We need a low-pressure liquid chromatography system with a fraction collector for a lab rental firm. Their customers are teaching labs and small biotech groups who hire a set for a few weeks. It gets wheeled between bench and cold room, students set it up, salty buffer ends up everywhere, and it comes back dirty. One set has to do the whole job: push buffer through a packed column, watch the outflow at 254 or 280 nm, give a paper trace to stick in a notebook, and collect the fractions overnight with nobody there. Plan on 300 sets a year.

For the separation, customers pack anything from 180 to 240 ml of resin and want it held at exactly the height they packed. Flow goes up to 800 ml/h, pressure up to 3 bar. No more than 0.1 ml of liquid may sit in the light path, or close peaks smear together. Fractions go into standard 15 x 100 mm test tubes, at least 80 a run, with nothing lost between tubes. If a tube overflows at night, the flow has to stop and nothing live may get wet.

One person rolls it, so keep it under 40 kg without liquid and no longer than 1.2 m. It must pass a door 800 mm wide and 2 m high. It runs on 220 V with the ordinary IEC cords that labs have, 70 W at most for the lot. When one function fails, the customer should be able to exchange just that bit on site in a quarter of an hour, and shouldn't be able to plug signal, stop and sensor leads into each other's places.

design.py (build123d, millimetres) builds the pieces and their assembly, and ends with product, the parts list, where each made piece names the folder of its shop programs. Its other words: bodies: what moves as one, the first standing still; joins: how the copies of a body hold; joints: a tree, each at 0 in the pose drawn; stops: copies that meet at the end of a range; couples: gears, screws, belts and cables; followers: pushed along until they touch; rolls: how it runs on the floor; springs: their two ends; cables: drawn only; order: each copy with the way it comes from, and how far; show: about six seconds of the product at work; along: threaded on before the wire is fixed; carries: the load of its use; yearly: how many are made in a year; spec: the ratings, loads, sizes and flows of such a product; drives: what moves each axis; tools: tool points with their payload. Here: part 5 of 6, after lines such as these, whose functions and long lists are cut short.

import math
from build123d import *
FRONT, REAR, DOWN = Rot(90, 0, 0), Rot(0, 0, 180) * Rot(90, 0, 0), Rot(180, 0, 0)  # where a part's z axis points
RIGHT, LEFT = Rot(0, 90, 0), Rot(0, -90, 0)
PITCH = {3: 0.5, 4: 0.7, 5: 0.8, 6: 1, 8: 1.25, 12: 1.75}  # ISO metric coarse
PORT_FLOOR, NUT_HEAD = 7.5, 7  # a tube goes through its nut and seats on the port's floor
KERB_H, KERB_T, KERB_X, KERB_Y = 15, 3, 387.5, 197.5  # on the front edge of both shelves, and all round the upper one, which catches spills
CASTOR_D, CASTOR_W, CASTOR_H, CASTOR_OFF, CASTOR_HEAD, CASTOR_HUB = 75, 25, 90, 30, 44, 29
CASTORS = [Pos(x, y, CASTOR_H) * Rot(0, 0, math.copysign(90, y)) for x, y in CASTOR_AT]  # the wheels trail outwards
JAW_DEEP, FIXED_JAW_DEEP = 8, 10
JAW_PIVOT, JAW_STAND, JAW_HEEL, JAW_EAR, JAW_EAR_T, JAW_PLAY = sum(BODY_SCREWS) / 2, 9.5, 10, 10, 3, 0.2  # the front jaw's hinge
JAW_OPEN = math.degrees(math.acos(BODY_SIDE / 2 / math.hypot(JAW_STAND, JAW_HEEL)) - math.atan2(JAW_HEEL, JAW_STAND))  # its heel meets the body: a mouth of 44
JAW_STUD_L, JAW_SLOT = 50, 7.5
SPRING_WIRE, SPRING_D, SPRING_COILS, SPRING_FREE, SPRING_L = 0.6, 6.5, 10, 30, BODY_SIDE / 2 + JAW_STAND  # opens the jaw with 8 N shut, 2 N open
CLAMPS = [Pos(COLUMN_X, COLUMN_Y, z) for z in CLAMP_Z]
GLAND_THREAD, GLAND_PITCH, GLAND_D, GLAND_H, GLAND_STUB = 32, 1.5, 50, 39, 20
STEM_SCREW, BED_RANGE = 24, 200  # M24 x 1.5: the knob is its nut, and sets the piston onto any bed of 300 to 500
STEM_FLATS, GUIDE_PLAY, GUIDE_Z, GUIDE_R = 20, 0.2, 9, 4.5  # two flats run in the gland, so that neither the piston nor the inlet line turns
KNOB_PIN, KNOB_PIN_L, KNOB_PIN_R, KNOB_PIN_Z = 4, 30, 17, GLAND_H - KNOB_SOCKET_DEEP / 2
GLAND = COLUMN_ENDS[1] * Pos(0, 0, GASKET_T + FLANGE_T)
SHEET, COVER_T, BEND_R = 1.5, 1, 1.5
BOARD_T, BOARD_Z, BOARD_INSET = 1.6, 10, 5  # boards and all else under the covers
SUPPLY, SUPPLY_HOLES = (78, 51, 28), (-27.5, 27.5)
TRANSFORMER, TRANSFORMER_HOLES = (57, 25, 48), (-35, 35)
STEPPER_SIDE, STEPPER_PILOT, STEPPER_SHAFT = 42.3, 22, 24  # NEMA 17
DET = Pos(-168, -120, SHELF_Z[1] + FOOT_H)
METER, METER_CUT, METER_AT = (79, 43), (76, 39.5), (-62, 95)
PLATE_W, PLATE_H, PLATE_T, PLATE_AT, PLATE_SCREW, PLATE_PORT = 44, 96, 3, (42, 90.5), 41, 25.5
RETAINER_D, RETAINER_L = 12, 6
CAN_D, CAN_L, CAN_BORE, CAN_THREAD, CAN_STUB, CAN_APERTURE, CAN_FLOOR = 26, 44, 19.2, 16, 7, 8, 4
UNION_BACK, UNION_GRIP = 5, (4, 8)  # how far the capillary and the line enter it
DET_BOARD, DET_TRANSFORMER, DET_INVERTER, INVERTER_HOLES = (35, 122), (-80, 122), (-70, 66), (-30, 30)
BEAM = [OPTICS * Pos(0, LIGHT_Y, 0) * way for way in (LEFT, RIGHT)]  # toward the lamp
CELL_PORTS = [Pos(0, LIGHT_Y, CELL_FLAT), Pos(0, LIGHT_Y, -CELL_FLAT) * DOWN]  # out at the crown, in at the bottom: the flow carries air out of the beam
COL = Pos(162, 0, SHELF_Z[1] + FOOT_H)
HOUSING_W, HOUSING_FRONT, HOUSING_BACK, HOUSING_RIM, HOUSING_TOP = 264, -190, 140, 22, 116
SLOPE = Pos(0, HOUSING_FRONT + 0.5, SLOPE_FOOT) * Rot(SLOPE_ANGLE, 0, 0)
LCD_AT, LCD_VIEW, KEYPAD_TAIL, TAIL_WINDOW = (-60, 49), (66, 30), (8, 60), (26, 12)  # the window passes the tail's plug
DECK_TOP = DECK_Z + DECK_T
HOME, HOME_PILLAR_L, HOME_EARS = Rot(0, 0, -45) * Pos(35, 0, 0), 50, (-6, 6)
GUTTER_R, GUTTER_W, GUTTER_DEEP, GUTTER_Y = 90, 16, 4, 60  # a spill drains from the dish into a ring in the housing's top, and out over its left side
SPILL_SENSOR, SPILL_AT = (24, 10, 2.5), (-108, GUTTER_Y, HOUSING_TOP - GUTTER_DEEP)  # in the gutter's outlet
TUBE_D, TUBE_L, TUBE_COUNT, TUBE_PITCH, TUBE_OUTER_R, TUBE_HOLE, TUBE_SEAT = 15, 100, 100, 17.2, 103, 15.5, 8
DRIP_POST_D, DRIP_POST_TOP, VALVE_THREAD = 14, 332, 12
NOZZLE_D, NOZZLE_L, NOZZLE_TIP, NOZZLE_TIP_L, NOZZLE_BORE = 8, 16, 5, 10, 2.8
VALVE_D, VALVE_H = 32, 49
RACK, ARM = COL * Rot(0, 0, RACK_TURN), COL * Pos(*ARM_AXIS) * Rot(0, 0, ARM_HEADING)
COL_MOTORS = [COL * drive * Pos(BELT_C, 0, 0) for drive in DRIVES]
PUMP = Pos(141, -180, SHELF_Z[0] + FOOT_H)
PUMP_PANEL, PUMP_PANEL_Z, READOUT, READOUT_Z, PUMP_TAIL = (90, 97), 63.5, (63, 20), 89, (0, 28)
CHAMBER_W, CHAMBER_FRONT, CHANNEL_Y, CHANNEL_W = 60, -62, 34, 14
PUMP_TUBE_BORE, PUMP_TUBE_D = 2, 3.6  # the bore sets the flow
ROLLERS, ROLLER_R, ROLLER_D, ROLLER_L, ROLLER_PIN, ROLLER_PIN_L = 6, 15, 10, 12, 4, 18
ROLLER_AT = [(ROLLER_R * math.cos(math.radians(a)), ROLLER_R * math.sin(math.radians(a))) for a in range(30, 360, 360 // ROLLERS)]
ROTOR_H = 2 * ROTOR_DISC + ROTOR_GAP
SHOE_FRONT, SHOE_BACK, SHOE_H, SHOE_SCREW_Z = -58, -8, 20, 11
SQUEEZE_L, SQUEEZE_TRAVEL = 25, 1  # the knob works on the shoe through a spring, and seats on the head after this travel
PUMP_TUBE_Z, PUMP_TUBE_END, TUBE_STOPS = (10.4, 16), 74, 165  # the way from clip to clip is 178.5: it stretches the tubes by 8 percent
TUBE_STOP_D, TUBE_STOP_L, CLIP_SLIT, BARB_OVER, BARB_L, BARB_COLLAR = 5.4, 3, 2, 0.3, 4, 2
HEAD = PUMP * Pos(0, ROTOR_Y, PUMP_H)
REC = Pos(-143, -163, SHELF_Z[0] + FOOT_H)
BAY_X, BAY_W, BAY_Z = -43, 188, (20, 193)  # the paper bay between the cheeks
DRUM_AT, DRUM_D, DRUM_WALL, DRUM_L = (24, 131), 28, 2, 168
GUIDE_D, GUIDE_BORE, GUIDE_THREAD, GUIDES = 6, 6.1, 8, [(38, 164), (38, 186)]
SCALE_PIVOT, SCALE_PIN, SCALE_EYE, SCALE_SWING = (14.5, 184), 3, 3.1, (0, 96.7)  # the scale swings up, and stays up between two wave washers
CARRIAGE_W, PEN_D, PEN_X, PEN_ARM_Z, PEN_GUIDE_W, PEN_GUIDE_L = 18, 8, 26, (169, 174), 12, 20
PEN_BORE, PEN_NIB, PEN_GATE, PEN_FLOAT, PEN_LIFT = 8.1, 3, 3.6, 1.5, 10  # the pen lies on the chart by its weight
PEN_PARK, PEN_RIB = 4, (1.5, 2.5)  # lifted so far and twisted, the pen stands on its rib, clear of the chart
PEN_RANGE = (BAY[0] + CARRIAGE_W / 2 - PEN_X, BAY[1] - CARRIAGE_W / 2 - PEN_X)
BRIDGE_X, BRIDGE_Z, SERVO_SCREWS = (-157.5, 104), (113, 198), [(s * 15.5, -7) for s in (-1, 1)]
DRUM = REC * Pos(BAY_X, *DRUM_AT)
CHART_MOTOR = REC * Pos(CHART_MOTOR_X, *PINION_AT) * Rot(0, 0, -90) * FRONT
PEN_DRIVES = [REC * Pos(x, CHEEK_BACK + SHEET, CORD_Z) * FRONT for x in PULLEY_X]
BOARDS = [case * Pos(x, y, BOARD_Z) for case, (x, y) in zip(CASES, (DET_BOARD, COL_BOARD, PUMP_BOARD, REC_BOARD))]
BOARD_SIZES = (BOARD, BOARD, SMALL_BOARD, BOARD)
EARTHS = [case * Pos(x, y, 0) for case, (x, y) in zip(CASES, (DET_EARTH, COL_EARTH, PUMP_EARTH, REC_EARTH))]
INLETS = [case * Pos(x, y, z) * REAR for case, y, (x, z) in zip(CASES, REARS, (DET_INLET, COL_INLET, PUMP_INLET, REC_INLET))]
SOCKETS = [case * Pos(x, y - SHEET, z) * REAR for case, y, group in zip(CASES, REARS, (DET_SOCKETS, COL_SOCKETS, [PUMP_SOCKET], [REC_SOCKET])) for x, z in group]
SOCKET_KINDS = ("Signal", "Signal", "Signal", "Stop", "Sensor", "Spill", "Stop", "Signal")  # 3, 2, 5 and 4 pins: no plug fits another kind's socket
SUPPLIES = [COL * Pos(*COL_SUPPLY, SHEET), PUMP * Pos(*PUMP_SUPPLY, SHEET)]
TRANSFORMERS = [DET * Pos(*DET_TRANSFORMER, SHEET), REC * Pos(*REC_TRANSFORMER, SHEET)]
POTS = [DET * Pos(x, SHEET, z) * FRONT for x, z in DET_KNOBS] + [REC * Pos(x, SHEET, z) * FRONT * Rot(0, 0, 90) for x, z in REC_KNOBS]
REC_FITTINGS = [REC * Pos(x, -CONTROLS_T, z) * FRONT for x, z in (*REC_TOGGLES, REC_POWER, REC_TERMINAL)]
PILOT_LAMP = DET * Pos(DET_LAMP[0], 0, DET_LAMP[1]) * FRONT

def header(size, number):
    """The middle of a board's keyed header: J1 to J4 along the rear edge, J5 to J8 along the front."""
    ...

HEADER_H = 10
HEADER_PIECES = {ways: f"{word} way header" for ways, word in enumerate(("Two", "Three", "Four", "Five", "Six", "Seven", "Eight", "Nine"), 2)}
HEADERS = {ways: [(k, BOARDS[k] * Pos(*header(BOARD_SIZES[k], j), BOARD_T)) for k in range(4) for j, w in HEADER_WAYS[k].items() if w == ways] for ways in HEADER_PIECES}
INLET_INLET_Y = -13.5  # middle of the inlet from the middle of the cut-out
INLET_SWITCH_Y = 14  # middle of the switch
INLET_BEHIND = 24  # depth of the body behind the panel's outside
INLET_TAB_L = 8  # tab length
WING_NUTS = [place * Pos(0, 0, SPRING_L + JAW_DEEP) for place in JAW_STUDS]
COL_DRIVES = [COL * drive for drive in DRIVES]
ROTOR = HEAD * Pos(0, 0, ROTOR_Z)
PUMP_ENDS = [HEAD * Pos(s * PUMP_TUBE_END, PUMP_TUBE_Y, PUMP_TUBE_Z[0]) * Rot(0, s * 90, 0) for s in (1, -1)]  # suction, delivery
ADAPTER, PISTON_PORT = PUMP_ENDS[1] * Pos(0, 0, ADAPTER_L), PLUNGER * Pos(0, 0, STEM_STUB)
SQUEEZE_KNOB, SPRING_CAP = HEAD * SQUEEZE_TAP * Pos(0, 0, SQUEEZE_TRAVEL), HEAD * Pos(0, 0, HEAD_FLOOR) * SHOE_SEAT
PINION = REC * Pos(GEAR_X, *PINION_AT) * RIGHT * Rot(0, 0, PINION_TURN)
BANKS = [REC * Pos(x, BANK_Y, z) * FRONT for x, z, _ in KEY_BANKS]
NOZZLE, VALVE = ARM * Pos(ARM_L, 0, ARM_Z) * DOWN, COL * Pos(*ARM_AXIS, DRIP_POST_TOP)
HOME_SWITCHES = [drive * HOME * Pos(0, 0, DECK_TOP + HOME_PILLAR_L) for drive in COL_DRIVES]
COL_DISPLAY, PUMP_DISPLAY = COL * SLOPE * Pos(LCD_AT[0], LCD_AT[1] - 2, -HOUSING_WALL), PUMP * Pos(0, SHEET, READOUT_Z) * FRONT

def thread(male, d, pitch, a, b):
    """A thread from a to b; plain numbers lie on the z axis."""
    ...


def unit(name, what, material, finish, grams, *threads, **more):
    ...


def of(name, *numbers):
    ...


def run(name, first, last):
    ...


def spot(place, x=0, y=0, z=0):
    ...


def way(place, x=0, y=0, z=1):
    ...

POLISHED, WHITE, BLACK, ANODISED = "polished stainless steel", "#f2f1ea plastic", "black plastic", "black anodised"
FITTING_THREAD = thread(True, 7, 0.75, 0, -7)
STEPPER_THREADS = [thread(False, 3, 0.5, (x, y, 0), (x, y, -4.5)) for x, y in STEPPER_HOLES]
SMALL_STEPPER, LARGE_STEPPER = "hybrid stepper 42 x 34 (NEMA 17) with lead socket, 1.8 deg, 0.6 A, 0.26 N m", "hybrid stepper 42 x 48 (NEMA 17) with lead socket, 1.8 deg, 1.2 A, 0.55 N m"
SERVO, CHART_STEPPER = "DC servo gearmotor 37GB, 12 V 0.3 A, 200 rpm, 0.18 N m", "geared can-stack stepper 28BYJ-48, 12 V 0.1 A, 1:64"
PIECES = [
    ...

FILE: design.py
    unit("Mercury lamp", "low-pressure mercury lamp 3 W, quartz, 19 mm base", "glass", "clear", 12),
    unit("Photomultiplier", "photomultiplier 19 mm with its high-voltage socket, 12 V 0.3 W", "glass", "dark grey plastic", 30),
    unit("Window gasket", "PTFE washer 10.8 x 5 x 0.5", "PTFE", WHITE, 0.1), unit("Cell window", "fused silica window 10.8 x 2", "glass", "clear", 0.4),
    unit("Window retainer", "hollow lock screw M12 x 1 x 6", "stainless steel 316", "stainless steel", 3.8, thread(True, RETAINER_D, 1, 0, 1 - RETAINER_L)),
    unit("Protein filter", "interference filter 280 nm, 10 x 2.5", "glass", "clear", 0.5), unit("Nucleic acid filter", "interference filter 254 nm, 10 x 2.5", "glass", "clear", 0.5),
    unit("Cell union", "panel union M6, 1.6 tube to 3.2 tube, with an insert for soft tube", "stainless steel 316", POLISHED, 5, thread(True, 6, 1, 0, -UNION_BACK)),
    unit("Collector keypad", "membrane keypad 244 x 83, 17 keys, self-adhesive, with a long tail", "PET", "#62ecd2 plastic", 25),
    unit("Collector display", "graphic LCD module 122 x 32 dots, 84 x 46, serial, 5 V", "glass", "#7fae6e plastic", 40),
    unit("Circlip", "shaft circlip DIN 471 8 x 0.8, groove 7.6 x 0.9", "spring steel", "blackened steel", 0.2, flexible=True),
    unit("Spindle pulley", "flanged GT2 belt wheel, 60 teeth, bore 8, one set screw", "aluminium 6061", "aluminium", 31.5, thread(False, 4, 0.7, (4, 0, -8), (10, 0, -8))),
    unit("Motor pulley", "flanged GT2 belt wheel, 16 teeth, bore 5, one set screw", "aluminium 6061", "aluminium", 3.3, thread(False, 3, 0.5, (2.5, 0, -7.5), (6.5, 0, -7.5))),
    unit("Timing belt", "timing belt round-tooth 2 mm, 6 wide, endless, 200 long, 100 teeth", "rubber", "black rubber", 1.5, flexible=True),
    unit("Collector stepper", SMALL_STEPPER, "laminated steel", "black paint", 216, *STEPPER_THREADS), unit("Collector stepper shaft", SMALL_STEPPER, "stainless steel 303", "ground steel", 4.1),
    unit("Pump stepper", LARGE_STEPPER, "laminated steel", "black paint", 360, *STEPPER_THREADS), unit("Pump stepper shaft", LARGE_STEPPER, "stainless steel 303", "ground steel", 4.1),
    unit("Home switch", "slotted optical switch, 5 mm gap, two mounting holes, 5 V", "PC", BLACK, 2), unit("Test tube", "test tube 15 x 100, 12 ml", "glass", "clear", 9.5),
    unit("Drop sensor", "optical drop counter, 5 V, clip for a 5 mm nozzle", "ABS", "dark grey plastic", 4),
    unit("Spill sensor", "self-adhesive liquid sensor 24 x 10, two gold-plated combs, 5 V", "FR4", "#c9a23a plastic", 1),
    unit("Stop valve", "solenoid pinch valve 12 V 3 W for 3.2 tube, M6 stud", "stainless steel 303", POLISHED, 140, thread(True, 6, 1, 0, -9)),
    unit("Pump keypad", "membrane keypad 90 x 97, 8 keys, self-adhesive", "PET", "#6d9298 plastic", 10), unit("Pump readout", "LED display module, 4 digits, serial, 5 V", "ABS", "#2a1518 plastic", 18),
    unit("Pump tube", f"two-stop silicone pump tube {PUMP_TUBE_BORE} x {PUMP_TUBE_D}, {TUBE_STOPS} between the stops", "silicone", "#e9eef0 rubber", 1.7, flexible=True, tube=PUMP_TUBE_D),
    unit("Beaker", "glass beaker 500 ml, 86 x 120", "glass", "clear", 170), unit("Buffer", "dyed buffer solution, 420 ml", "water", "#f0240c plastic", 420, prop=True),
    unit("Toggle switch", "miniature toggle switch, M7 bush, 1 A", "brass", "nickel", 4, FITTING_THREAD), unit("Run key", "latching push key 10 x 19, M7 bush, 2 A", "ABS", "#c8323a plastic", 4, FITTING_THREAD),
    unit("Input terminal", "insulated two-pole jack socket 3.5 mm, M7 bush", "PA6", BLACK, 4, FITTING_THREAD),
    unit("Speed keys", "interlocked push-button bank, 4 keys, 10 mm pitch", "ABS", "#dfe8e0 plastic", 14), unit("Range keys", "interlocked push-button bank, 6 keys, 10 mm pitch", "ABS", "#dfe8e0 plastic", 20),
    unit("Strap handle", "strap handle 186 x 20, 15 kg", "PVC", BLACK, 35), unit("Pen", "fibre-tip recorder pen with a rib on its barrel", "PP", "red plastic", 2),
    unit("Pen servo", SERVO, "steel", "zinc steel", 180, *[thread(False, 3, 0.5, (x, y, 0), (x, y, -5.5)) for x, y in SERVO_SCREWS]), unit("Pen servo shaft", SERVO, "steel", "ground steel", 6),
    unit("Chart motor", CHART_STEPPER, "zinc steel", "zinc steel", 40), unit("Chart motor shaft", CHART_STEPPER, "steel", "steel", 2),
    unit("Drum bush", "flanged plain bush 6 x 8 x 4, flange 12, plastic", "PA6", "grey plastic", 0.2),
]

CASTOR_NAMES = [("front left", "Brake castor", 1), ("front right", "Castor", 1), ("rear right", "Brake castor", 2), ("rear left", "Castor", 2)]
KNOBS = [("range", "Large knob-1"), ("light", "Large knob-2"), ("zero", "Zero knob-1"), ("span", "Large knob-3"), ("damping", "Small knob-1"), ("pen zero", "Small knob-2"), ("chart feed", "Small knob-3")]
POT_BODIES, POT_SHAFTS = of("Range switch") + run("Potentiometer", 1, 6), of("Range switch shaft") + run("Potentiometer shaft", 1, 6)
CHASSIS = ("Detector chassis-1", "Collector tray-1", "Pump chassis-1", "Recorder chassis-1")
BOARD_NAMES = ("Detector board-1", "Collector board-1", "Pump board-1", "Recorder board-1")
HEADER_NAMES = [[f"{name}-{n + 1}" for ways, name in HEADER_PIECES.items() for n, (case, _) in enumerate(HEADERS[ways]) if case == k] for k in range(4)]


def numbered(kinds, word):
    return [f"{kind} {word}-{kinds[:k + 1].count(kind)}" for k, kind in enumerate(kinds)]


SOCKET_NAMES, PLUG_NAMES = numbered(SOCKET_KINDS, "socket"), numbered(SOCKET_KINDS, "plug")
INLET_NAMES = list(zip(*[numbered(("Low current", "Mains", "Mains", "Low current"), word) for word in ("inlet", "rocker")]))


def jaw_parts(k):
    return [f"Clamp jaw-{k}", *of("Finger sleeve", 2 * k - 1, 2 * k)]


def spindle_parts(k):
    return [*of("Spindle", k), *of("Bearing inner ring", 2 * k - 1, 2 * k), *of("Circlip", 2 * k - 1, 2 * k), *of("Spindle pulley", k), *of("Spindle pulley screw", k), *of("Home flag", k), *of("Hub screw", k)]

BODIES = {
    "frame": of("Shelf", 1, 2),
    **{f"{corner} {part}": of(f"{name} {part}", k) for corner, name, k in CASTOR_NAMES for part in ("fork", "wheel")},
    "carousel": [*spindle_parts(1), "Dish hub-1", "Dish-1", *run("Dish screw", 1, 3), "Rack floor-1", *of("Rack disc", 1, 2), "Rack handle-1", "Handle stud-1", "Guard-1",
                 *[copy for name in ("Rack spacer", "Rack screw", "Rack tie screw") for copy in run(name, 1, 3)], *run("Rack post", 1, 4), "Rack socket-1", "Socket screw-1", *run("Test tube", 1, TUBE_COUNT)],
    "arm": [*spindle_parts(2), "Drip post-1", "Arm collar-1", "Collar screw-1", "Arm pin-1", "Drip arm-1", "Arm insert-1", "Arm screw-1", "Nozzle-1", "Drop sensor-1", "Stop valve-1"],
    **{f"{name} motor": [f"Collector stepper shaft-{k}", f"Motor pulley-{k}", f"Motor pulley screw-{k}"] for k, name in ((1, "carousel"), (2, "arm"))},
    "pump rotor": ["Pump stepper shaft-1", "Pump rotor-1", "Rotor screw-1", *run("Roller pin", 1, ROLLERS)],
    **{f"roller {k}": of("Pump roller", k) for k in range(1, ROLLERS + 1)},
    "pen": of("Pen carriage"),
    "nib": of("Pen"),
    "scale": ["Scale bar-1", "Bail rod-1", *of("Bail sleeve", 1, 2), *of("Bail clip", 1, 2)],
    **{f"jaw {k}": jaw_parts(k) for k in (1, 2)},
    **{f"wing nut {k}": of("Wing nut", k) for k in (1, 2)},
    "bed knob": of("Plunger knob"),
    "plunger": ["Plunger stem-1", "Stem clip-1", "Piston-1", "Piston screw-1", *of("Column seal", 2, 3), "Frit-2", "Line nut-2"],
    "squeeze knob": of("Squeeze screw"),
    "spring cap": of("Spring cap"),
    "pen servo": ["Pen servo shaft-1", "Cord pulley-1", "Cord pulley screw-1"],
    "pen feedback": ["Pen potentiometer shaft-1", "Cord pulley-2", "Cord pulley screw-2"],
    "drum": ["Chart drum-1", "Drum shaft-1", *of("Sprocket", 1, 2), *of("Sprocket insert", 1, 2), *of("Sprocket screw", 1, 2), "Chart wheel-1", "Wheel screw-1"],
    "chart motor": ["Chart motor shaft-1", "Chart pinion-1", "Pinion screw-1"],
    **{f"{name} knob": [knob, shaft] for (name, knob), shaft in zip(KNOBS, POT_SHAFTS)},
}


def hinge(name, moves, place, on="frame", **more):
    return {"name": name, "type": "hinge", "on": on, "moves": moves, "at": spot(place), "axis": way(place), **more}


JOINTS = [
    hinge("carousel", "carousel", RACK * Pos(0, 0, DECK_TOP)),
    hinge("drip arm", "arm", ARM * Pos(0, 0, DECK_TOP), range=[-3, 32]),
    hinge("pump", "pump rotor", ROTOR * DOWN),  # forward is clockwise from above: from the beaker to the column
    {"name": "pen", "type": "slide", "on": "frame", "moves": "pen", "at": spot(REC, PEN_X, *GUIDES[0]), "axis": [1, 0, 0], "range": list(PEN_RANGE)},
    {"name": "pen lift", "type": "turn-slide", "on": "pen", "moves": "nib", "at": spot(REC, PEN_X, DRUM_AT[0], PEN_ARM_Z[1] - PEN_GUIDE_L / 2), "axis": [0, 0, 1],
     "range": {"slide": [0, PEN_LIFT], "turn": [-90, 0]}, "after": {"pen lift.slide": PEN_PARK}, "lifts_off": True},
    hinge("scale", "scale", REC * Pos(BAY_X, *SCALE_PIVOT) * LEFT, range=list(SCALE_SWING), holds_by=["Scale washer-1", "Scale bar-1"]),
    *[hinge(f"jaw {k}", f"jaw {k}", place * Pos(JAW_PIVOT, 0, 0), range=[0, round(JAW_OPEN, 1)]) for k, place in enumerate(CLAMPS, 1)],
    *[hinge(f"wing nut {k}", f"wing nut {k}", place, type="screw", pitch=PITCH[4], range=[0, 360 * math.ceil((JAW_STUD_L - SPRING_L - JAW_DEEP - FIXED_JAW_DEEP) / PITCH[4])], comes_out=True) for k, place in enumerate(WING_NUTS, 1)],
    hinge("bed knob", "bed knob", GLAND * Pos(0, 0, KNOB_PIN_Z) * DOWN, range=[0, 360 * BED_RANGE / GLAND_PITCH]),
    {"name": "plunger", "type": "slide", "on": "frame", "moves": "plunger", "at": spot(GLAND, z=GUIDE_Z), "axis": [0, 0, 1], "range": [0, BED_RANGE]},
    hinge("squeeze", "squeeze knob", SQUEEZE_KNOB * DOWN, type="screw", pitch=PITCH[6], range=[360 * (SQUEEZE_TRAVEL - SQUEEZE_L) / PITCH[6], 360 * SQUEEZE_TRAVEL / PITCH[6]], comes_out=True),
    hinge("spring cap", "spring cap", SPRING_CAP * DOWN, type="slide", range=[CHAMBER_FRONT - SHOE_FRONT, SQUEEZE_TRAVEL]),
    hinge("chart", "drum", DRUM * RIGHT),
    *[hinge(f"{name} motor", f"{name} motor", place * Pos(0, 0, DECK_TOP)) for name, place in zip(("carousel", "arm"), COL_MOTORS)],
    hinge("pen servo", "pen servo", PEN_DRIVES[0]), hinge("pen feedback", "pen feedback", PEN_DRIVES[1]), hinge("chart motor", "chart motor", PINION),
    *[hinge(f"roller {k + 1}", f"roller {k + 1}", ROTOR * Pos(x, y, ROTOR_H / 2), on="pump rotor") for k, (x, y) in enumerate(ROLLER_AT)],
    *[hinge(f"{corner} swivel", f"{corner} fork", place) for (corner, _, _), place in zip(CASTOR_NAMES, CASTORS)],
    *[hinge(f"{corner} wheel", f"{corner} wheel", place * Pos(CASTOR_OFF, 0, CASTOR_D / 2 - CASTOR_H) * REAR, on=f"{corner} fork") for (corner, _, _), place in zip(CASTOR_NAMES, CASTORS)],
    *[hinge(f"{name} knob", f"{name} knob", place, range=[-turn, turn], holds_by=[body, shaft])
      for (name, _), place, body, shaft, turn in zip(KNOBS, POTS, POT_BODIES, POT_SHAFTS, [90] + [150] * 6)],
]


def joined(how, first, others):
    return [[first, other, how] for other in others]


JOINS = [
    *[join for k in (1, 2) for join in joined("weld", f"Shelf-{k}", run("Post", 1, 4) + of("Stiffener", k))],  # TIG at the posts, spot welds along the stiffeners
    ["Shelf-1", "Long kerb-1", "weld"], *joined("weld", "Shelf-2", of("Long kerb", 2, 3) + of("Side kerb", 1, 2)),  # the upper shelf's seams, at the posts too, are watertight
    *[join for k, corners in ((1, (1, 4)), (2, (2, 3))) for join in (*joined("weld", f"Outrigger-{k}", of("Post", *corners) + of("Castor plug", *corners)),
                                                                     *joined("press", f"Outrigger-{k}", of("Outrigger cap", k, k + 2)))],
    *[join for k in range(1, 5) for join in joined("weld", f"Rear rail-{k}", of("Post", 3, 4))],
    *[join for k in range(1, 9) for join in joined("weld", f"Side rail-{k}", of("Post", 1, 4) if k % 2 else of("Post", 2, 3))],
    *[[f"Post-{k}", f"Ball cap-{k}" if k < 4 else "Rod socket-1", "press"] for k in range(1, 5)],
    *[join for k in (1, 2) for join in (*joined("press", f"Clamp jaw-{k}", jaw_parts(k)[1:]), [f"Fixed jaw-{k}", f"Thumb sleeve-{k}", "press"], [f"Jaw pin-{k}", f"Clamp body-{k}", "press"])],
    *joined("clamp", "Column tube-1", of("Thumb sleeve", 1, 2)),
    ["Frit-1", "End plug-1", "snap"], ["Frit-2", "Piston-1", "snap"], *joined("press", "Gland-1", of("Knob pin", 1, 2)),
    *[join for k, case in enumerate(CHASSIS) for join in joined("press", case, run("Board standoff", 4 * k + 1, 4 * k + 4) + of("Earth stud", k + 1) + of("Inlet nut", 2 * k + 1, 2 * k + 2))],
    *[join for name, headers_ in zip(BOARD_NAMES, HEADER_NAMES) for join in joined("solder", name, headers_)],
    *joined("rests", "Shelf-2", run("Foot", 1, 8)), *joined("rests", "Shelf-1", run("Foot", 9, 16) + of("Beaker")), ["Buffer-1", "Beaker-1", "rests"],
    *[[knob, shaft, "press"] for (_, knob), shaft in zip(KNOBS, POT_SHAFTS)],
    *joined("press", "Mercury lamp-1", of("Can ring", 1, 2)), *joined("press", "Photomultiplier-1", of("Can ring", 3, 4)), *[[f"Shade sleeve-{k}", f"Cell union-{k}", "press"] for k in (1, 2)],
    ["Panel meter-1", "Detector chassis-1", "snap"], *joined("glue", "Filter slide-1", ["Protein filter-1", "Nucleic acid filter-1"]),
    *joined("glue", "Collector housing-1", ["Collector keypad-1", "Collector display-1", "Spill sensor-1"]), *joined("press", "Collector housing-1", run("Housing insert", 1, 4)),
    *joined("press", "Collector tray-1", run("Deck standoff", 1, 5)),
    *[[f"Bearing {ring_} ring-{k}", f"{seat}-{(k + 1) // 2}", "press"] for k in range(1, 5) for ring_, seat in (("outer", "Bearing carrier"), ("inner", "Spindle"))],
    *joined("rests", "Dish-1", ["Rack floor-1", "Guard-1"]), *joined("rests", "Rack floor-1", run("Test tube", 1, TUBE_COUNT)), ["Drop sensor-1", "Nozzle-1", "clamp"],
    ["Arm pin-1", "Arm collar-1", "press"], ["Arm insert-1", "Drip arm-1", "press"],
    *joined("glue", "Pump chassis-1", ["Pump keypad-1", "Pump readout-1"]), *joined("press", "Pump rotor-1", run("Roller pin", 1, ROLLERS)),
    *[join for k in (1, 2) for join in joined("press", f"Pump tube-{k}", of("Tube clip", 1, 2))], *joined("press", "Pump tube-1", ["Tube connector-1", "Hose adapter-1"]), ["Hose clip-1", "Pump tube-1", "crimp"],
    *joined("press", "Detector chassis-1", of("Transformer stud", 1, 2) + of("Inverter stud", 1, 2)), *joined("press", "Recorder chassis-1", of("Transformer stud", 3, 4)),
    *joined("press", "Recorder front-1", run("Key standoff", 1, 4)), *joined("press", "Bail rod-1", of("Bail sleeve", 1, 2)),
    *joined("press", "Right cheek-1", of("Chart motor standoff", 1, 2) + of("Drum bush", 2) + of("Scale pin", 3, 4)), *joined("press", "Left cheek-1", of("Drum bush", 1) + of("Scale pin", 1, 2)),
    *joined("glue", "Chart drum-1", of("Sprocket", 1, 2)), *[[f"Sprocket insert-{k}", f"Sprocket-{k}", "press"] for k in (1, 2)],
]

# ---------------------------------------------------------------- order of assembly
ABOVE, BELOW, AHEAD, BEHIND, LEFTWARD, RIGHTWARD = [0, 0, 1], [0, 0, -1], [0, -1, 0], [0, 1, 0], [-1, 0, 0], [1, 0, 0]


def put(copies, side=None, travel=30, **more):
    return {"put": [copies] if isinstance(copies, str) else copies, **({"from": side, "travel": travel} if side else {}), **more}


def moved(copies, *path):
    return put(copies, path=[list(move) for move in path])


def group(name, *steps):
    return {"group": name, "steps": list(steps)}


def case_steps(k, sockets):
    """What every instrument's chassis takes: standoffs, earth, feet, rear sockets, inlet nuts and board."""
    four = (4 * k + 1, 4 * k + 4)
    return [put(run("Board standoff", *four) + of("Earth stud", k + 1), BELOW), put(of("Inlet nut", 2 * k + 1, 2 * k + 2), AHEAD, 10), put(of("Earth tag", k + 1), ABOVE, 220), put(of("Earth nut", k + 1), ABOVE, 220),
            put(run("Foot", *four), BELOW), put(run("Foot screw", *four), BELOW),
            group(f"board {k + 1}", put(BOARD_NAMES[k]), put(HEADER_NAMES[k], ABOVE)), put(f"@board {k + 1}", ABOVE, 220), put(run("Board screw", *four), ABOVE, 220),
            *[moved(SOCKET_NAMES[n - 1], (0, -26, 0), (0, 0, 200)) for n in sockets], put(of("Socket nut", *sockets), BEHIND)]


def inlet_steps(k):
    return [put(list(INLET_NAMES[k - 1]), BEHIND, 50), put(of("Inlet screw", 2 * k - 1, 2 * k), BEHIND)]


def cover_steps(k):
    return [put(of("Cover screw", 4 * k + 1, 4 * k + 2), LEFTWARD), put(of("Cover screw", 4 * k + 3, 4 * k + 4), RIGHTWARD)]


def spindle_steps(k, axis, motor, upper):
    rings = lambda n: [f"Bearing outer ring-{n}", f"Bearing inner ring-{n}"]
    return [group(f"spindle {k}", put(f"Bearing carrier-{k}"), put(rings(2 * k - 1), BELOW), put(rings(2 * k), ABOVE), put(f"Spindle-{k}", ABOVE, 110),
                  put(f"Circlip-{2 * k - 1}", BELOW), put(f"Circlip-{2 * k}", ABOVE)),
            put(f"@spindle {k}", ABOVE, 60), put(run("Carrier screw", 3 * k - 2, 3 * k), ABOVE, 90),
            put([f"Collector stepper-{k}", f"Collector stepper shaft-{k}"], ABOVE, 90), put(run("Stepper screw", 4 * k - 3, 4 * k), BELOW),
            put(f"Motor pulley-{k}", BELOW), put(f"Motor pulley screw-{k}", way(motor, 1, 0, 0), 20), put(f"Spindle pulley-{k}", BELOW), put(f"Spindle pulley screw-{k}", way(axis, 1, 0, 0), 20),
            put(f"Timing belt-{k}", in_place="wound"), put(upper, ABOVE), put(f"Hub screw-{k}", way(axis, 1, 0, 0), 20), put(f"Home flag-{k}", way(axis, 0, -1, 0)),
            put(of("Switch pillar", 2 * k - 1, 2 * k), ABOVE, 80), put(f"Home switch-{k}", way(COL_DRIVES[k - 1] * HOME, 1, 0, 0)), put(of("Switch screw", 2 * k - 1, 2 * k), ABOVE, 60)]


def column_end(k, out):
    back = [-v for v in out]
    return [put(f"Tube flange-{k}", out), put(f"Flange gasket-{k}", out), put(f"End flange-{k}", out), put(run("Flange washer", 8 * k - 7, 8 * k - 4), back),
            put(run("Flange bolt", 4 * k - 3, 4 * k), back, 60), put(run("Flange washer", 8 * k - 3, 8 * k), out), put(run("Flange nut", 4 * k - 3, 4 * k), out)]


def clamp_steps(k):
    return [put(f"Boss head-{k}", ABOVE, 460), put(f"Boss screw-{2 * k - 1}", BEHIND),
            group(f"clamp {k}", put(f"Clamp body-{k}"), group(f"shank {k}", put(f"Clamp shank-{k}"), put(f"Shank nut-{k}", LEFTWARD)), put(f"@shank {k}", RIGHTWARD),
                  group(f"rear jaw {k}", put(f"Fixed jaw-{k}"), put(f"Jaw stud-{k}", BEHIND, 50), put(f"Thumb sleeve-{k}", in_place="threaded")),
                  put(f"@rear jaw {k}", BEHIND, 50), put(of("Jaw fixing screw", 2 * k - 1, 2 * k), BEHIND)),
            put(f"@clamp {k}", LEFTWARD, 140), put(f"Boss screw-{2 * k}", AHEAD)]


def jaw_steps(k):
    return [put(f"Jaw spring-{k}", AHEAD, 45), group(f"front jaw {k}", put(f"Clamp jaw-{k}"), put(jaw_parts(k)[1:], in_place="threaded")),
            put(f"@front jaw {k}", AHEAD, 45), put(f"Jaw pin-{k}", ABOVE), put(f"Wing nut-{k}", AHEAD)]


SLOPE_OUT = way(SLOPE)
# The list shows each piece's way in. On the trolley the posts are welded before the kerbs, and the castor plugs before the outriggers' plastic caps go in, which would melt.
ORDER = [
    put("Shelf-1"), put("Stiffener-1", BELOW), put("Long kerb-1", ABOVE), put(run("Post", 1, 4), ABOVE, 130),
    *[put([f"Rear rail-{k}", *of("Side rail", 2 * k - 1, 2 * k)], ABOVE, 640) for k in (1, 2)],
    group("upper shelf", put("Shelf-2"), put("Stiffener-2", BELOW), put(of("Long kerb", 2, 3), ABOVE), put(of("Side kerb", 1, 2), ABOVE)), put("@upper shelf", ABOVE, 230),
    *[put([f"Rear rail-{k}", *of("Side rail", 2 * k - 1, 2 * k)], ABOVE, 150) for k in (3, 4)],
    put(of("Outrigger", 1, 2), BELOW, 40), put(of("Outrigger cap", 1, 2), AHEAD), put(of("Outrigger cap", 3, 4), BEHIND),
    put(run("Castor plug", 1, 4), BELOW, 40), put(run("Ball cap", 1, 3) + of("Rod socket"), ABOVE, 60),
    *[put([f"{name} {part}-{k}" for part in ("head", "fork", "wheel")], BELOW, 40) for _, name, k in CASTOR_NAMES],

    group("detector", put("Detector chassis-1"), put(of("Transformer stud", 1, 2) + of("Inverter stud", 1, 2), BELOW), *case_steps(0, (1, 2)),
          put("Transformer-1", ABOVE, 160), put(of("Transformer nut", 1, 2), ABOVE, 160), put("Lamp inverter-1", ABOVE, 160), put(of("Inverter nut", 1, 2), ABOVE, 160), *inlet_steps(1),
          *[moved([POT_BODIES[k], POT_SHAFTS[k]], (0, 24, 0), (0, 0, 150)) for k in range(3)], put(run("Control nut", 1, 3), AHEAD), put([knob for _, knob in KNOBS[:3]], AHEAD),
          put("Pilot lamp-1", AHEAD), moved("Fitting nut-1", (0, 14, 0), (0, 0, 150)), put("Panel meter-1", AHEAD),
          group("optics", put("Optical block-1"), put(of("Block pillar", 1, 2), BELOW), put("Optic can-1", LEFTWARD), put("Optic can-2", RIGHTWARD),
                put(of("Can ring", 1, 2), LEFTWARD), put(of("Can ring", 3, 4), RIGHTWARD), put("Mercury lamp-1", LEFTWARD, 50), put("Photomultiplier-1", RIGHTWARD, 50)),
          put("@optics", ABOVE, 160), put(of("Block screw", 1, 2), BELOW),
          group("cell", put("Flow cell-1"), *[put(f"{name}-{k}", side) for k, side in ((1, LEFTWARD), (2, RIGHTWARD)) for name in ("Window gasket", "Cell window", "Window retainer")],
                *[put(f"Tube nut-{k}", way(port)) for k, port in zip((1, 2), CELL_PORTS)], put("Filter slide-1", LEFTWARD), put("Cell screw-1", LEFTWARD),
                put(["Protein filter-1", "Nucleic acid filter-1"], LEFTWARD), put("Cell plate-1", AHEAD), put(["Cell screw-2", *of("Cell union", 1, 2)], AHEAD)),
          put("@cell", AHEAD, 60), put(of("Plate screw", 1, 2), AHEAD), put(of("Shade sleeve", 1, 2), AHEAD), put("Detector cover-1", ABOVE, 160), *cover_steps(0)),

    group("collector", put("Collector tray-1"), put(run("Deck standoff", 1, 5), BELOW), *case_steps(1, (3, 4, 5, 6)), put("Power supply-1", ABOVE, 110), put(of("Supply screw", 1, 2), BELOW), *inlet_steps(2),
          group("drives", put("Drive deck-1"), *spindle_steps(1, RACK, COL_MOTORS[0], "Dish hub-1"), *spindle_steps(2, ARM, COL_MOTORS[1], "Drip post-1")),
          put("@drives", ABOVE, 110), put(run("Deck screw", 1, 5), ABOVE, 120),
          group("housing", put("Collector housing-1"), put(run("Housing insert", 1, 4), BELOW, 100), put(run("Housing pillar", 1, 4), BELOW, 100),
                moved("Collector display-1", [-10 * v for v in SLOPE_OUT], (0, 0, -100)), put("Collector keypad-1", SLOPE_OUT), put("Spill sensor-1", ABOVE)),
          put("@housing", ABOVE, 340), put(run("Housing screw", 1, 4), BELOW), put("Dish-1", ABOVE, 230), put(run("Dish screw", 1, 3), ABOVE),
          group("rack", put("Rack disc-2"), put(run("Rack post", 1, 4), BELOW), put(run("Rack screw", 1, 3) + of("Handle stud"), ABOVE), put("Rack handle-1", ABOVE),
                put("Rack disc-1", BELOW), put(run("Rack spacer", 1, 3), BELOW), put("Rack floor-1", BELOW), put(run("Rack tie screw", 1, 3), BELOW, 40), put("Rack socket-1", BELOW, 40), put("Socket screw-1", BELOW, 40)),
          put("@rack", ABOVE, 210), put(run("Test tube", 1, TUBE_COUNT), ABOVE, 120), put("Guard-1", ABOVE, 200),
          group("collar", put("Arm collar-1"), put("Arm pin-1", ABOVE)), put("@collar", ABOVE, 60), put("Collar screw-1", way(ARM, -1, 0, 0)),
          group("drip head", put("Drip arm-1"), put("Arm insert-1", way(ARM, 0, 1, 0)), put("Nozzle-1", BELOW), put("Drop sensor-1", BELOW)), put("@drip head", ABOVE, 90), put("Arm screw-1", way(ARM, 0, 1, 0)), put("Stop valve-1", ABOVE)),

    group("pump", put("Pump chassis-1"), *case_steps(2, (7,)), put("Power supply-2", ABOVE, 130), put(of("Supply screw", 3, 4), BELOW), *inlet_steps(3),
          moved("Pump readout-1", (0, 10, 0), (0, 0, 60)), put("Pump keypad-1", AHEAD),
          group("pump top", put("Pump cover-1"), put(["Pump stepper-1", "Pump stepper shaft-1"], BELOW, 150), put(run("Pump stepper screw", 1, 4), ABOVE), put("Pump head-1", ABOVE), put(run("Head screw", 1, 4), BELOW, 130),
                group("rotor", put("Pump rotor-1"), *[put(f"Pump roller-{k + 1}", way(ROTOR, x, y, 0)) for k, (x, y) in enumerate(ROLLER_AT)], put(run("Roller pin", 1, ROLLERS), ABOVE)),
                put("@rotor", ABOVE), moved("Rotor screw-1", (18, 0, 0), (0, 0, 30)), put("Tube clip-1", LEFTWARD), put("Clip screw-1", LEFTWARD), put("Tube clip-2", RIGHTWARD), put("Clip screw-2", RIGHTWARD),
                *[put(tube, in_place="threaded") for tube in of("Pump tube", 1, 2)], put("Tube connector-1", RIGHTWARD), put("Hose clip-1", LEFTWARD), put("Hose adapter-1", LEFTWARD), put("Line nut-1", LEFTWARD),
                group("shoe", put("Pump shoe-1"), put("Squeeze spring-1", AHEAD), put("Spring cap-1", AHEAD)), moved("@shoe", (0, -2.5, 0), (0, 0, 30)),
                put("Squeeze screw-1", AHEAD), put("Pump lid-1", ABOVE), put(run("Lid screw", 1, 4), ABOVE)),
          put("@pump top", ABOVE, 130), *cover_steps(1)),

    group("recorder", put("Recorder chassis-1"), put(of("Transformer stud", 3, 4), BELOW), *case_steps(3, (8,)), put("Transformer-2", ABOVE, 220), put(of("Transformer nut", 3, 4), ABOVE, 220), *inlet_steps(4),
          group("paper bay", put("Left cheek-1"), put(of("Scale pin", 1, 2), LEFTWARD), put(["Drum bush-1", "Scale washer-1"], RIGHTWARD), put(["Platen-1", "Paper tray-1"], RIGHTWARD), put(run("Guide rod", 1, 2), RIGHTWARD),
                put(run("Guide screw", 1, 2), LEFTWARD), put("Pen carriage-1", RIGHTWARD, 50),
                group("drum", put("Chart drum-1"), put("Sprocket-1", LEFTWARD), put("Sprocket-2", RIGHTWARD), put("Drum shaft-1", RIGHTWARD, 220), put(of("Sprocket insert", 1, 2), BEHIND),
                      put(of("Sprocket screw", 1, 2), BEHIND)),
                put("@drum", RIGHTWARD, 220),
                group("scale", put("Scale bar-1"), put(of("Bail sleeve", 1, 2), BELOW, 15), put("Bail rod-1", RIGHTWARD, 200), put(of("Bail clip", 1, 2), BELOW, 15)),
                put("@scale", turn={"at": spot(REC, BAY_X, *SCALE_PIVOT), "axis": LEFTWARD, "angle": 45}, path=[[6, 0, 0], [0, -30, 0]]),
                group("right cheek", put("Right cheek-1"), put(of("Scale pin", 3, 4), RIGHTWARD), put(["Drum bush-2", "Scale washer-2", *of("Chart motor standoff", 1, 2)], LEFTWARD)),
                put("@right cheek", RIGHTWARD), put(of("Guide screw", 3, 4), RIGHTWARD), put("Pen-1", ABOVE, 60), put("Chart wheel-1", RIGHTWARD), moved("Wheel screw-1", (0, 12, 0), (40, 0, 0)),
                group("chart drive", put(["Chart motor-1", "Chart motor shaft-1"]), put("Chart pinion-1", LEFTWARD), put("Pinion screw-1", way(PINION, 1, 0, 0))),
                put("@chart drive", RIGHTWARD), put(of("Chart motor screw", 1, 2), RIGHTWARD),
                group("pen drive", put("Pen bridge-1"), put(["Pen servo-1", "Pen servo shaft-1"], BEHIND), put(of("Servo screw", 1, 2), AHEAD),
                      put(["Pen potentiometer-1", "Pen potentiometer shaft-1"], BEHIND), put("Pen potentiometer nut-1", AHEAD), put(of("Cord pulley", 1, 2), AHEAD), put(of("Cord pulley screw", 1, 2), ABOVE)),
                put("@pen drive", BEHIND, 40), put(run("Bridge screw", 1, 4), BEHIND)),
          put("@paper bay", AHEAD, 140), put(run("Cheek screw", 1, 4), BELOW),
          group("front", put("Recorder front-1"), put(run("Key standoff", 1, 4), AHEAD), put(["Speed keys-1", "Range keys-1"], BEHIND), put(run("Key screw", 1, 4), BEHIND),
                put(["Door frame-1", "Control plate-1"], AHEAD), put(run("Frame screw", 1, 4), BEHIND), *[put([POT_BODIES[k], POT_SHAFTS[k]], BEHIND, 40) for k in range(3, 7)],
                put(run("Control nut", 4, 7), AHEAD), put([knob for _, knob in KNOBS[3:]], AHEAD), put([*of("Toggle switch", 1, 2), "Run key-1", "Input terminal-1"], AHEAD), put(run("Fitting nut", 2, 5), BEHIND)),
          put("@front", AHEAD, 40), put(run("Front screw", 1, 3), BELOW),
          group("recorder top", put("Recorder cover-1"), put("Strap bar-1", BELOW, 210), put("Strap handle-1", ABOVE), put(of("Strap screw", 1, 2), ABOVE)),
          put("@recorder top", ABOVE, 215), *cover_steps(2), put(of("Top screw", 1, 2), ABOVE)),

    *[moved(f"@{name}", (0, 0, KERB_H + 5), (0, -400, 0)) for name in ("recorder", "pump", "detector", "collector")],
    moved("Beaker-1", (0, 0, KERB_H + 5), (0, -200, 0)), put("Buffer-1", ABOVE, 130), *[moved(name, (0, 9, 0), (0, 60, 0)) for name in PLUG_NAMES],
    put("Rod-1", ABOVE, 60), put("Rod screw-1", BEHIND), *clamp_steps(1), *clamp_steps(2),

    group("column", put("Column tube-1"), *column_end(1, BELOW), *column_end(2, ABOVE),
          group("end plug", put("End plug-1"), put("Column seal-1", ABOVE), put("Frit-1", ABOVE), put("Ferrule-1", BELOW), put("Outlet nut-1", BELOW)), put("@end plug", BELOW, 50),
          group("plunger", put("Piston-1"), put("Column seal-2", BELOW), put("Column seal-3", ABOVE, 40), put("Frit-2", BELOW), put("Line nut-2", ABOVE), put("Plunger stem-1", ABOVE), put("Piston screw-1", BEHIND)),
          put("@plunger", ABOVE, 310), put("Gland-1", ABOVE, 90), put("Plunger knob-1", ABOVE, 50), put(of("Knob pin", 1, 2), RIGHTWARD, 45), put("Stem clip-1", ABOVE)),
    put("@column", AHEAD, 120), *jaw_steps(1), *jaw_steps(2),
]


# ---------------------------------------------------------------- wires, cables, tubing and the pen's cord
def lead(d, finish, case, start, end, rises, *via, bodies=("frame", "frame"), hand_over=-1, straight=(0, 0)):
    """A lead that leaves one terminal and enters another along their z axes, by way of points in the case's frame. Every corner is rounded as widely as its legs allow.
    straight: how far each end goes on into its fitting."""
    corners = [place.position for place in (start, start * Pos(0, 0, rises[0]), *[case * Pos(*p) for p in via], end * Pos(0, 0, rises[1]), end)]
    legs = [b - a for a, b in zip(corners, corners[1:])]
    ways = [leg.normalized() for leg in legs]
    slopes = [0, *[math.tan(math.radians(a.get_angle(b)) / 2) + 1e-6 for a, b in zip(ways, ways[1:])], 0]
    radii = [leg.length / (a + b) for leg, a, b in zip(legs, slopes, slopes[1:])]
    points = [(corners[0], ways[0])]
    for k, corner in enumerate(corners[1:-1]):
        radius, slope, (a, b) = min(radii[k:k + 2]), slopes[k + 1], ways[k:k + 2]
        apex = [(corner + (b - a).normalized() * radius * (math.hypot(1, slope) - 1), (a + b).normalized())] if slope > 0.4 else []
        points += [(corner - a * radius * slope, a), *apex, (corner + b * radius * slope, b)]
    inner = [p for p, before in zip(points[1:], points) if (p[0] - before[0]).length > d / 2 and (p[0] - corners[-1]).length > d / 2]
    first, last = [[(at + to * length * s, to)] * (length > 0) for at, to, length, s in ((corners[0], ways[0], straight[0], -1), (corners[-1], ways[-1], straight[1], 1))]
    points = [*first, points[0], *inner, (corners[-1], ways[-1]), *last]
    return {"d": d, "finish": finish, "through": [[bodies[k >= len(points) + hand_over], [round(v, 3) for v in at], [round(v, 4) for v in to]] for k, (at, to) in enumerate(points)]}


def plug(case, number, x=0):
    return BOARDS[case] * Pos(*header(BOARD_SIZES[case], number), BOARD_T + HEADER_H) * Pos(x, 0, 0)


def back_of(place, depth, x=0, y=0):
    return place * Pos(x, y, -depth) * DOWN


def inlet_tab(case, pole):
    """-1 live, 1 neutral, 0 earth."""
    return back_of(INLETS[case], INLET_BEHIND + INLET_TAB_L, 7 * pole, INLET_INLET_Y + (-2 if pole else 2))


def switch_tab(case, pole, side):
    """Side -1 comes from the fuse, side 1 goes to the load."""
    return back_of(INLETS[case], INLET_BEHIND + INLET_TAB_L, 4 * pole, INLET_SWITCH_Y + 3.5 * side)


def earth_barrel(case):
    return EARTHS[case] * Pos(14, 0, SHEET + 1.8) * RIGHT


def supply_screw(number, terminal):
    """Terminals from the rear: live, neutral, earth, minus, plus."""
    return SUPPLIES[number] * Pos(SUPPLY[0] / 2 - 7, 7.62 * (2 - terminal), 16)


def winding(number, pole):
    """-1 and 1: the primary's tags; 0: the secondary's."""
    return TRANSFORMERS[number] * Pos(6 * pole, 18 if pole else -18, TRANSFORMER[2] * 0.8)


def pot_tags(place, d=16.5, x=0):
    return back_of(place, 4.25, x, -d / 2 - 5)


def stepper_socket(place, length):
    return place * Pos(0, -STEPPER_SIDE / 2 - 6, 5 - length) * FRONT


def cord_end(number):
    return SOCKETS[number - 1] * Pos(0, 0, 29)


BROWN, BLUE, EARTH, RED, DARK, GREY, TUBING = "brown plastic", "blue plastic", "#7cb518 plastic", "red plastic", "black rubber", "grey plastic", "#e9eef0 silicone tube"
HARD_TUBING = "#e9eef0 PTFE tube"
WIRE_D, LOOM_D, RIBBON_T, SIGNAL_D = 1.8, 3.5, 0.5, 5  # single cores 0.5 mm2; multicore leads; keypad tails; screened cables
ROOM, INVERTER_TOP, LAMP_BASE = Pos(0, 0, 0), DET * Pos(*DET_INVERTER, SHEET + 18), BEAM[0] * Pos(0, 0, PLATE_W / 2 + CAN_L + 6)

# Each instrument takes 220 V through its own inlet: fuse, two-pole switch, earth stud. That switch is its stop. The four mains cords are loose
# The coat is masked at the earth studs, under the supplies and at the screws of covers and fronts, which earth them. The trolley carries no wiring of its own.
# Detector: fuse T 160 mA, transformer 15 V 20 VA -> J1, fuse T 1.6 A, bridge, step-down regulator -> 12 V 0; regulator 5 V 0.2 A for
#   the amplifiers, meter and pilot lamp (J5), range switch (J6), light and zero (J8). The meter gets 1 V an absorbance unit; 50 mV at full range go to the recorder (J3) and the collector (J4).
#   Signals stand on a common of 2.5 V. Every board floats, so the cables join commons only; their screens end at the detector.
# Collector: fuse T 1 A, supply 12 V 2.1 A -> J1, where the board holds its draw to 1.2 A; two A4988 drivers, 0.6 A a phase, for the carousel (J2) and the arm (J3); a MOSFET for the 0.25 A stop valve (J8);
#   5 V 0.15 A for the controller, peak amplifier, home switches (J4), display (J5), keypad (J6), drop and spill sensors (J8). J7 takes the peak signal and the pump's run line.
#   It holds that line low, 5 mA, only while the controller allows it and the valve draws its current. A wet spill sensor, a collector without power, or a valve's or stop lead that is out lets it go.
# Pump: fuse T 1 A, supply 12 V 2.1 A -> J1, where the board holds its draw to 1.2 A; one A4988, 1.2 A a phase (J2); 5 V 0.1 A for the controller, readout (J5), keypad (J6) and run line (J3). While that line is high or open, a diode shuts the A4988 off.
# Recorder: fuse T 160 mA, transformer 15 V 20 VA -> J4, fuse T 1.6 A, bridge, step-down regulator -> 12 V 1.1 A; an H bridge for the pen servo, 1 A at stall (J2), four MOSFETs for the
#   chart motor, 0.1 A (J5); 5 V 0.1 A for the amplifier (J3), controller, pen potentiometer (J1), range keys (J6), speed keys and run key (J7), knobs and toggles (J8).
DETECTOR_WIRING = [
    lead(WIRE_D, BROWN, DET, inlet_tab(0, -1), switch_tab(0, -1, -1), (11, 14)),
    lead(WIRE_D, BLUE, DET, inlet_tab(0, 1), switch_tab(0, 1, -1), (14, 11)),
    lead(WIRE_D, EARTH, DET, inlet_tab(0, 0), earth_barrel(0), (16, 13), (-38, 157, 31)),
    lead(WIRE_D, BROWN, DET, switch_tab(0, -1, 1), winding(0, 1), (23, 7)),
    lead(WIRE_D, BLUE, DET, switch_tab(0, 1, 1), winding(0, -1), (18, 23)),
    lead(LOOM_D, GREY, DET, winding(0, 0), plug(0, 1), (25, 13)),
    lead(WIRE_D, RED, DET, plug(0, 2, -2.5), INVERTER_TOP * Pos(15, -5, 0), (32, 11)),
    lead(WIRE_D, DARK, DET, plug(0, 2, 2.5), INVERTER_TOP * Pos(15, 5, 0), (41, 10)),
    lead(WIRE_D, RED, DET, INVERTER_TOP * Pos(-15, -5, 0), LAMP_BASE * Pos(0, -4, 0), (5, 7)),
    lead(WIRE_D, RED, DET, INVERTER_TOP * Pos(-15, 5, 0), LAMP_BASE * Pos(0, 4, 0), (5, 7)),
    lead(LOOM_D, GREY, DET, plug(0, 3), back_of(SOCKETS[0], 10), (3, 19)),
    lead(LOOM_D, GREY, DET, plug(0, 4), back_of(SOCKETS[1], 10), (4, 19)),
    lead(LOOM_D, GREY, DET, plug(0, 5, 2.5), back_of(DET * Pos(METER_AT[0], 0, METER_AT[1]) * FRONT, 16, 20, 10), (11, 14)),
    lead(LOOM_D, GREY, DET, plug(0, 5, -2.5), back_of(PILOT_LAMP, 13), (20, 10)),
    lead(LOOM_D, GREY, DET, plug(0, 6), pot_tags(POTS[0]), (23, 9)),
    lead(LOOM_D, DARK, DET, plug(0, 7), BEAM[1] * Pos(0, 0, PLATE_W / 2 + CAN_L + 9), (8, 15), (129, 47, 76)),
    lead(LOOM_D, GREY, DET, plug(0, 8, 4), pot_tags(POTS[1]), (15, 11)),
    lead(LOOM_D, GREY, DET, plug(0, 8, -4), back_of(POTS[2], 8.5, 5), (20, 4), (65, 57, 33)),
]
# The leads to the collector's display and keypad and to the pump's motor lie in service loops: they are plugged in with the housing or the cover lifted clear.
COLLECTOR_WIRING = [
    lead(WIRE_D, BROWN, COL, inlet_tab(1, -1), switch_tab(1, -1, -1), (11, 14)),
    lead(WIRE_D, BLUE, COL, inlet_tab(1, 1), switch_tab(1, 1, -1), (14, 11)),
    lead(WIRE_D, EARTH, COL, inlet_tab(1, 0), earth_barrel(1), (6, 5), (-50, 93, 57)),
    lead(WIRE_D, BROWN, COL, switch_tab(1, -1, 1), supply_screw(0, 0), (14, 6)),
    lead(WIRE_D, BLUE, COL, switch_tab(1, 1, 1), supply_screw(0, 1), (12, 7)),
    lead(WIRE_D, DARK, COL, supply_screw(0, 3), plug(1, 1, 1.25), (13, 13), (-35, 43, 31)),
    lead(WIRE_D, RED, COL, supply_screw(0, 4), plug(1, 1, -1.25), (11, 16), (-34, 36, 35)),
    lead(LOOM_D, GREY, COL, plug(1, 2), stepper_socket(COL_MOTORS[0] * Pos(0, 0, DECK_TOP) * DOWN, 34), (13, 11)),
    lead(LOOM_D, GREY, COL, plug(1, 3), stepper_socket(COL_MOTORS[1] * Pos(0, 0, DECK_TOP) * DOWN, 34), (16, 16)),
    lead(LOOM_D, GREY, COL, plug(1, 4, -2.5), HOME_SWITCHES[0] * Pos(-4, 0, 11) * RIGHT, (18, 10), (-43, 23, 72)),
    lead(LOOM_D, GREY, COL, plug(1, 4, 2.5), HOME_SWITCHES[1] * Pos(-4, 0, 11) * RIGHT, (19, 24)),
    lead(LOOM_D, GREY, COL, plug(1, 5), back_of(COL_DISPLAY, 7.6, 0, 10), (22, 16), (-72, -108, 40), (-72, -56, 12), (-112, -56, 12), (-108, -66, 80), (-34, -72, 92), (-34, -108, 68)),
    lead(RIBBON_T, GREY, COL, plug(1, 6), back_of(COL * SLOPE, 0, *KEYPAD_TAIL), (16, 14), (-6, -160, 34), (-2, -164, 6), (116, -164, 6), (116, -146, 56), (84, -124, 92)),
    lead(LOOM_D, GREY, COL, plug(1, 7, -2.5), back_of(SOCKETS[2], 10), (26, 5), (22, -20, 52), (20, 35, 50)),
    lead(LOOM_D, GREY, COL, plug(1, 7, 2.5), back_of(SOCKETS[3], 10), (34, 3), (26, -20, 66), (18, 45, 70)),
    lead(LOOM_D, GREY, COL, plug(1, 8, -4), back_of(SOCKETS[4], 10), (22, 3)),
    lead(LOOM_D, GREY, COL, plug(1, 8, 4), back_of(SOCKETS[5], 10), (31, 3)),
]
PUMP_WIRING = [
    lead(WIRE_D, BROWN, PUMP, inlet_tab(2, -1), switch_tab(2, -1, -1), (12, 13)),
    lead(WIRE_D, BLUE, PUMP, inlet_tab(2, 1), switch_tab(2, 1, -1), (16, 10)),
    lead(WIRE_D, EARTH, PUMP, inlet_tab(2, 0), earth_barrel(2), (17, 10)),
    lead(WIRE_D, BROWN, PUMP, switch_tab(2, -1, 1), supply_screw(1, 0), (22, 8)),
    lead(WIRE_D, BLUE, PUMP, switch_tab(2, 1, 1), supply_screw(1, 1), (16, 5)),
    lead(WIRE_D, DARK, PUMP, supply_screw(1, 3), plug(2, 1, 1.25), (18, 12)),
    lead(WIRE_D, RED, PUMP, supply_screw(1, 4), plug(2, 1, -1.25), (14, 29)),
    lead(LOOM_D, GREY, PUMP, plug(2, 2), stepper_socket(HEAD * Pos(0, 0, -SHEET), 48), (18, 22), (36, 36, 36), (46, 24, 66), (42, 22, 108), (-40, 26, 108), (-40, 34, 74)),
    lead(LOOM_D, GREY, PUMP, plug(2, 3), back_of(SOCKETS[6], 10), (13, 6)),
    lead(LOOM_D, GREY, PUMP, plug(2, 5), back_of(PUMP_DISPLAY, 7.6, -25), (5, 25)),
    lead(RIBBON_T, GREY, PUMP, plug(2, 6), back_of(PUMP * FRONT, 0, *PUMP_TAIL), (3, 3)),
]

RECORDER_WIRING = [
    lead(WIRE_D, BROWN, REC, inlet_tab(3, -1), switch_tab(3, -1, -1), (12, 13)),
    lead(WIRE_D, BLUE, REC, inlet_tab(3, 1), switch_tab(3, 1, -1), (12, 13)),
    lead(WIRE_D, EARTH, REC, inlet_tab(3, 0), earth_barrel(3), (11, 7)),
    lead(WIRE_D, BROWN, REC, switch_tab(3, -1, 1), winding(1, 1), (21, 8)),
    lead(WIRE_D, BLUE, REC, switch_tab(3, 1, 1), winding(1, -1), (21, 8)),
    lead(LOOM_D, GREY, REC, winding(1, 0), plug(3, 4), (33, 18)),
    lead(LOOM_D, GREY, REC, plug(3, 1), back_of(PEN_DRIVES[1], 20), (6, 15)),
    lead(LOOM_D, RED, REC, plug(3, 2), back_of(PEN_DRIVES[0], 52.8, -12, -7), (27, 25)),
    lead(LOOM_D, DARK, REC, plug(3, 3, -2.5), back_of(SOCKETS[7], 10), (8, 38)),
    lead(LOOM_D, DARK, REC, plug(3, 3, 2.5), back_of(REC_FITTINGS[3], 13), (35, 13)),
    lead(LOOM_D, GREY, REC, plug(3, 5), CHART_MOTOR * Pos(0, -25, -8) * FRONT, (22, 21), (54, 68, 57)),
    lead(LOOM_D, GREY, REC, plug(3, 6), back_of(BANKS[1], 7), (13, 64)),
    lead(LOOM_D, GREY, REC, plug(3, 7, -4), back_of(BANKS[0], 7, 0, -15), (22, 16), (65, 69, 46)),
    lead(LOOM_D, GREY, REC, plug(3, 7, 4), back_of(REC_FITTINGS[2], 13), (19, 41)),
    lead(LOOM_D, GREY, REC, plug(3, 8, -7), pot_tags(POTS[6]), (23, 8), (42, 88, 52)),
    lead(LOOM_D, GREY, REC, plug(3, 8, -2.5), pot_tags(POTS[5]), (9, 12), (31, 96, 67)),
    lead(LOOM_D, GREY, REC, plug(3, 8, 2.5), pot_tags(POTS[4]), (30, 14), (67, 86, 66)),
    lead(LOOM_D, GREY, REC, plug(3, 8, 7), pot_tags(POTS[3], x=4), (20, 16), (53, 81, 45)),
    lead(WIRE_D, GREY, REC, pot_tags(POTS[3], x=-4), back_of(REC_FITTINGS[0], 13), (6, 19)),
    lead(WIRE_D, GREY, REC, back_of(POTS[3], 8.5), back_of(REC_FITTINGS[1], 13), (13, 14)),
]

# Signal cables: detector to recorder, detector to the collector's peak input, the collector's run line to the pump, and the leads of the valve, drop sensor and spill sensor.
# Those between the shelves are tied to the rear posts
SIGNAL_CABLES = [
    lead(SIGNAL_D, DARK, ROOM, cord_end(1), cord_end(8), (30, 60), (-140, 120, 700), (-280, 150, 696), (-340, 212, 745), (-370, 206, 670), (-372, 204, 600), (-372, 204, 440), (-372, 204, 400), (-335, 196, 375), (-310, 120, 340), (-230, 110, 290)),
    lead(SIGNAL_D, DARK, ROOM, cord_end(2), cord_end(3), (26, 40), (-32, 112, 750), (30, 140, 697), (90, 186, 696)),
    lead(SIGNAL_D, DARK, ROOM, cord_end(4), cord_end(7), (46, 50), (250, 208, 735), (376, 205, 720), (376, 204, 620), (376, 204, 440), (376, 204, 400), (338, 196, 375), (315, 110, 345), (240, 60, 330)),
    lead(LOOM_D, GREY, ROOM, cord_end(5), VALVE * Pos(0, VALVE_D / 2, 12) * REAR, (18, 24), (245, 154, 822), (264, 148, 920), bodies=("frame", "arm")),
    lead(WIRE_D, GREY, ARM, NOZZLE * Pos(-8, 0, NOZZLE_L + 8) * LEFT, ARM * Pos(VALVE_D / 2, 0, DRIP_POST_TOP + 8) * RIGHT, (12, 16), (96, 16, 298), (60, 14, 316), bodies=("arm", "arm")),
    lead(WIRE_D, DARK, COL, COL * Pos(-HOUSING_W / 2, GUTTER_Y, SPILL_AT[2] + SPILL_SENSOR[2] / 2) * LEFT, cord_end(6), (7, 14), (-139, 66, -11), (-139, 100, -11), (-136, 152, 26), (-90, 164, 14), (-10, 182, 12),
         straight=(HOUSING_W / 2 + SPILL_AT[0] - SPILL_SENSOR[0] / 2, 0)),  # its drip loop lies on the shelf
]

# The liquid's way: beaker, pump, head of the column, foot of the column, flow cell, stop valve, nozzle. The pump's second channel is spare.
# 0.24 ml a turn gives 900 ml/h at 62 rpm; up to 75 rpm make up for slip against 3 bar. From the pump to the cell the line is PTFE in ferrules; before the pump and through the valve it is silicone.
# The sprung shoe gives way to a blocked line. The line to the column has a loop on the lower shelf, which it pays out as the plunger rises
SUCTION, DELIVERY, NUT_GRIP = PUMP_ENDS[0] * Pos(0, 0, BARB_COLLAR), ADAPTER * Pos(0, 0, NUT_HEAD), NUT_HEAD + PORT_FLOOR
PINCH = VALVE * Pos(0, 0, VALVE_H - 9)
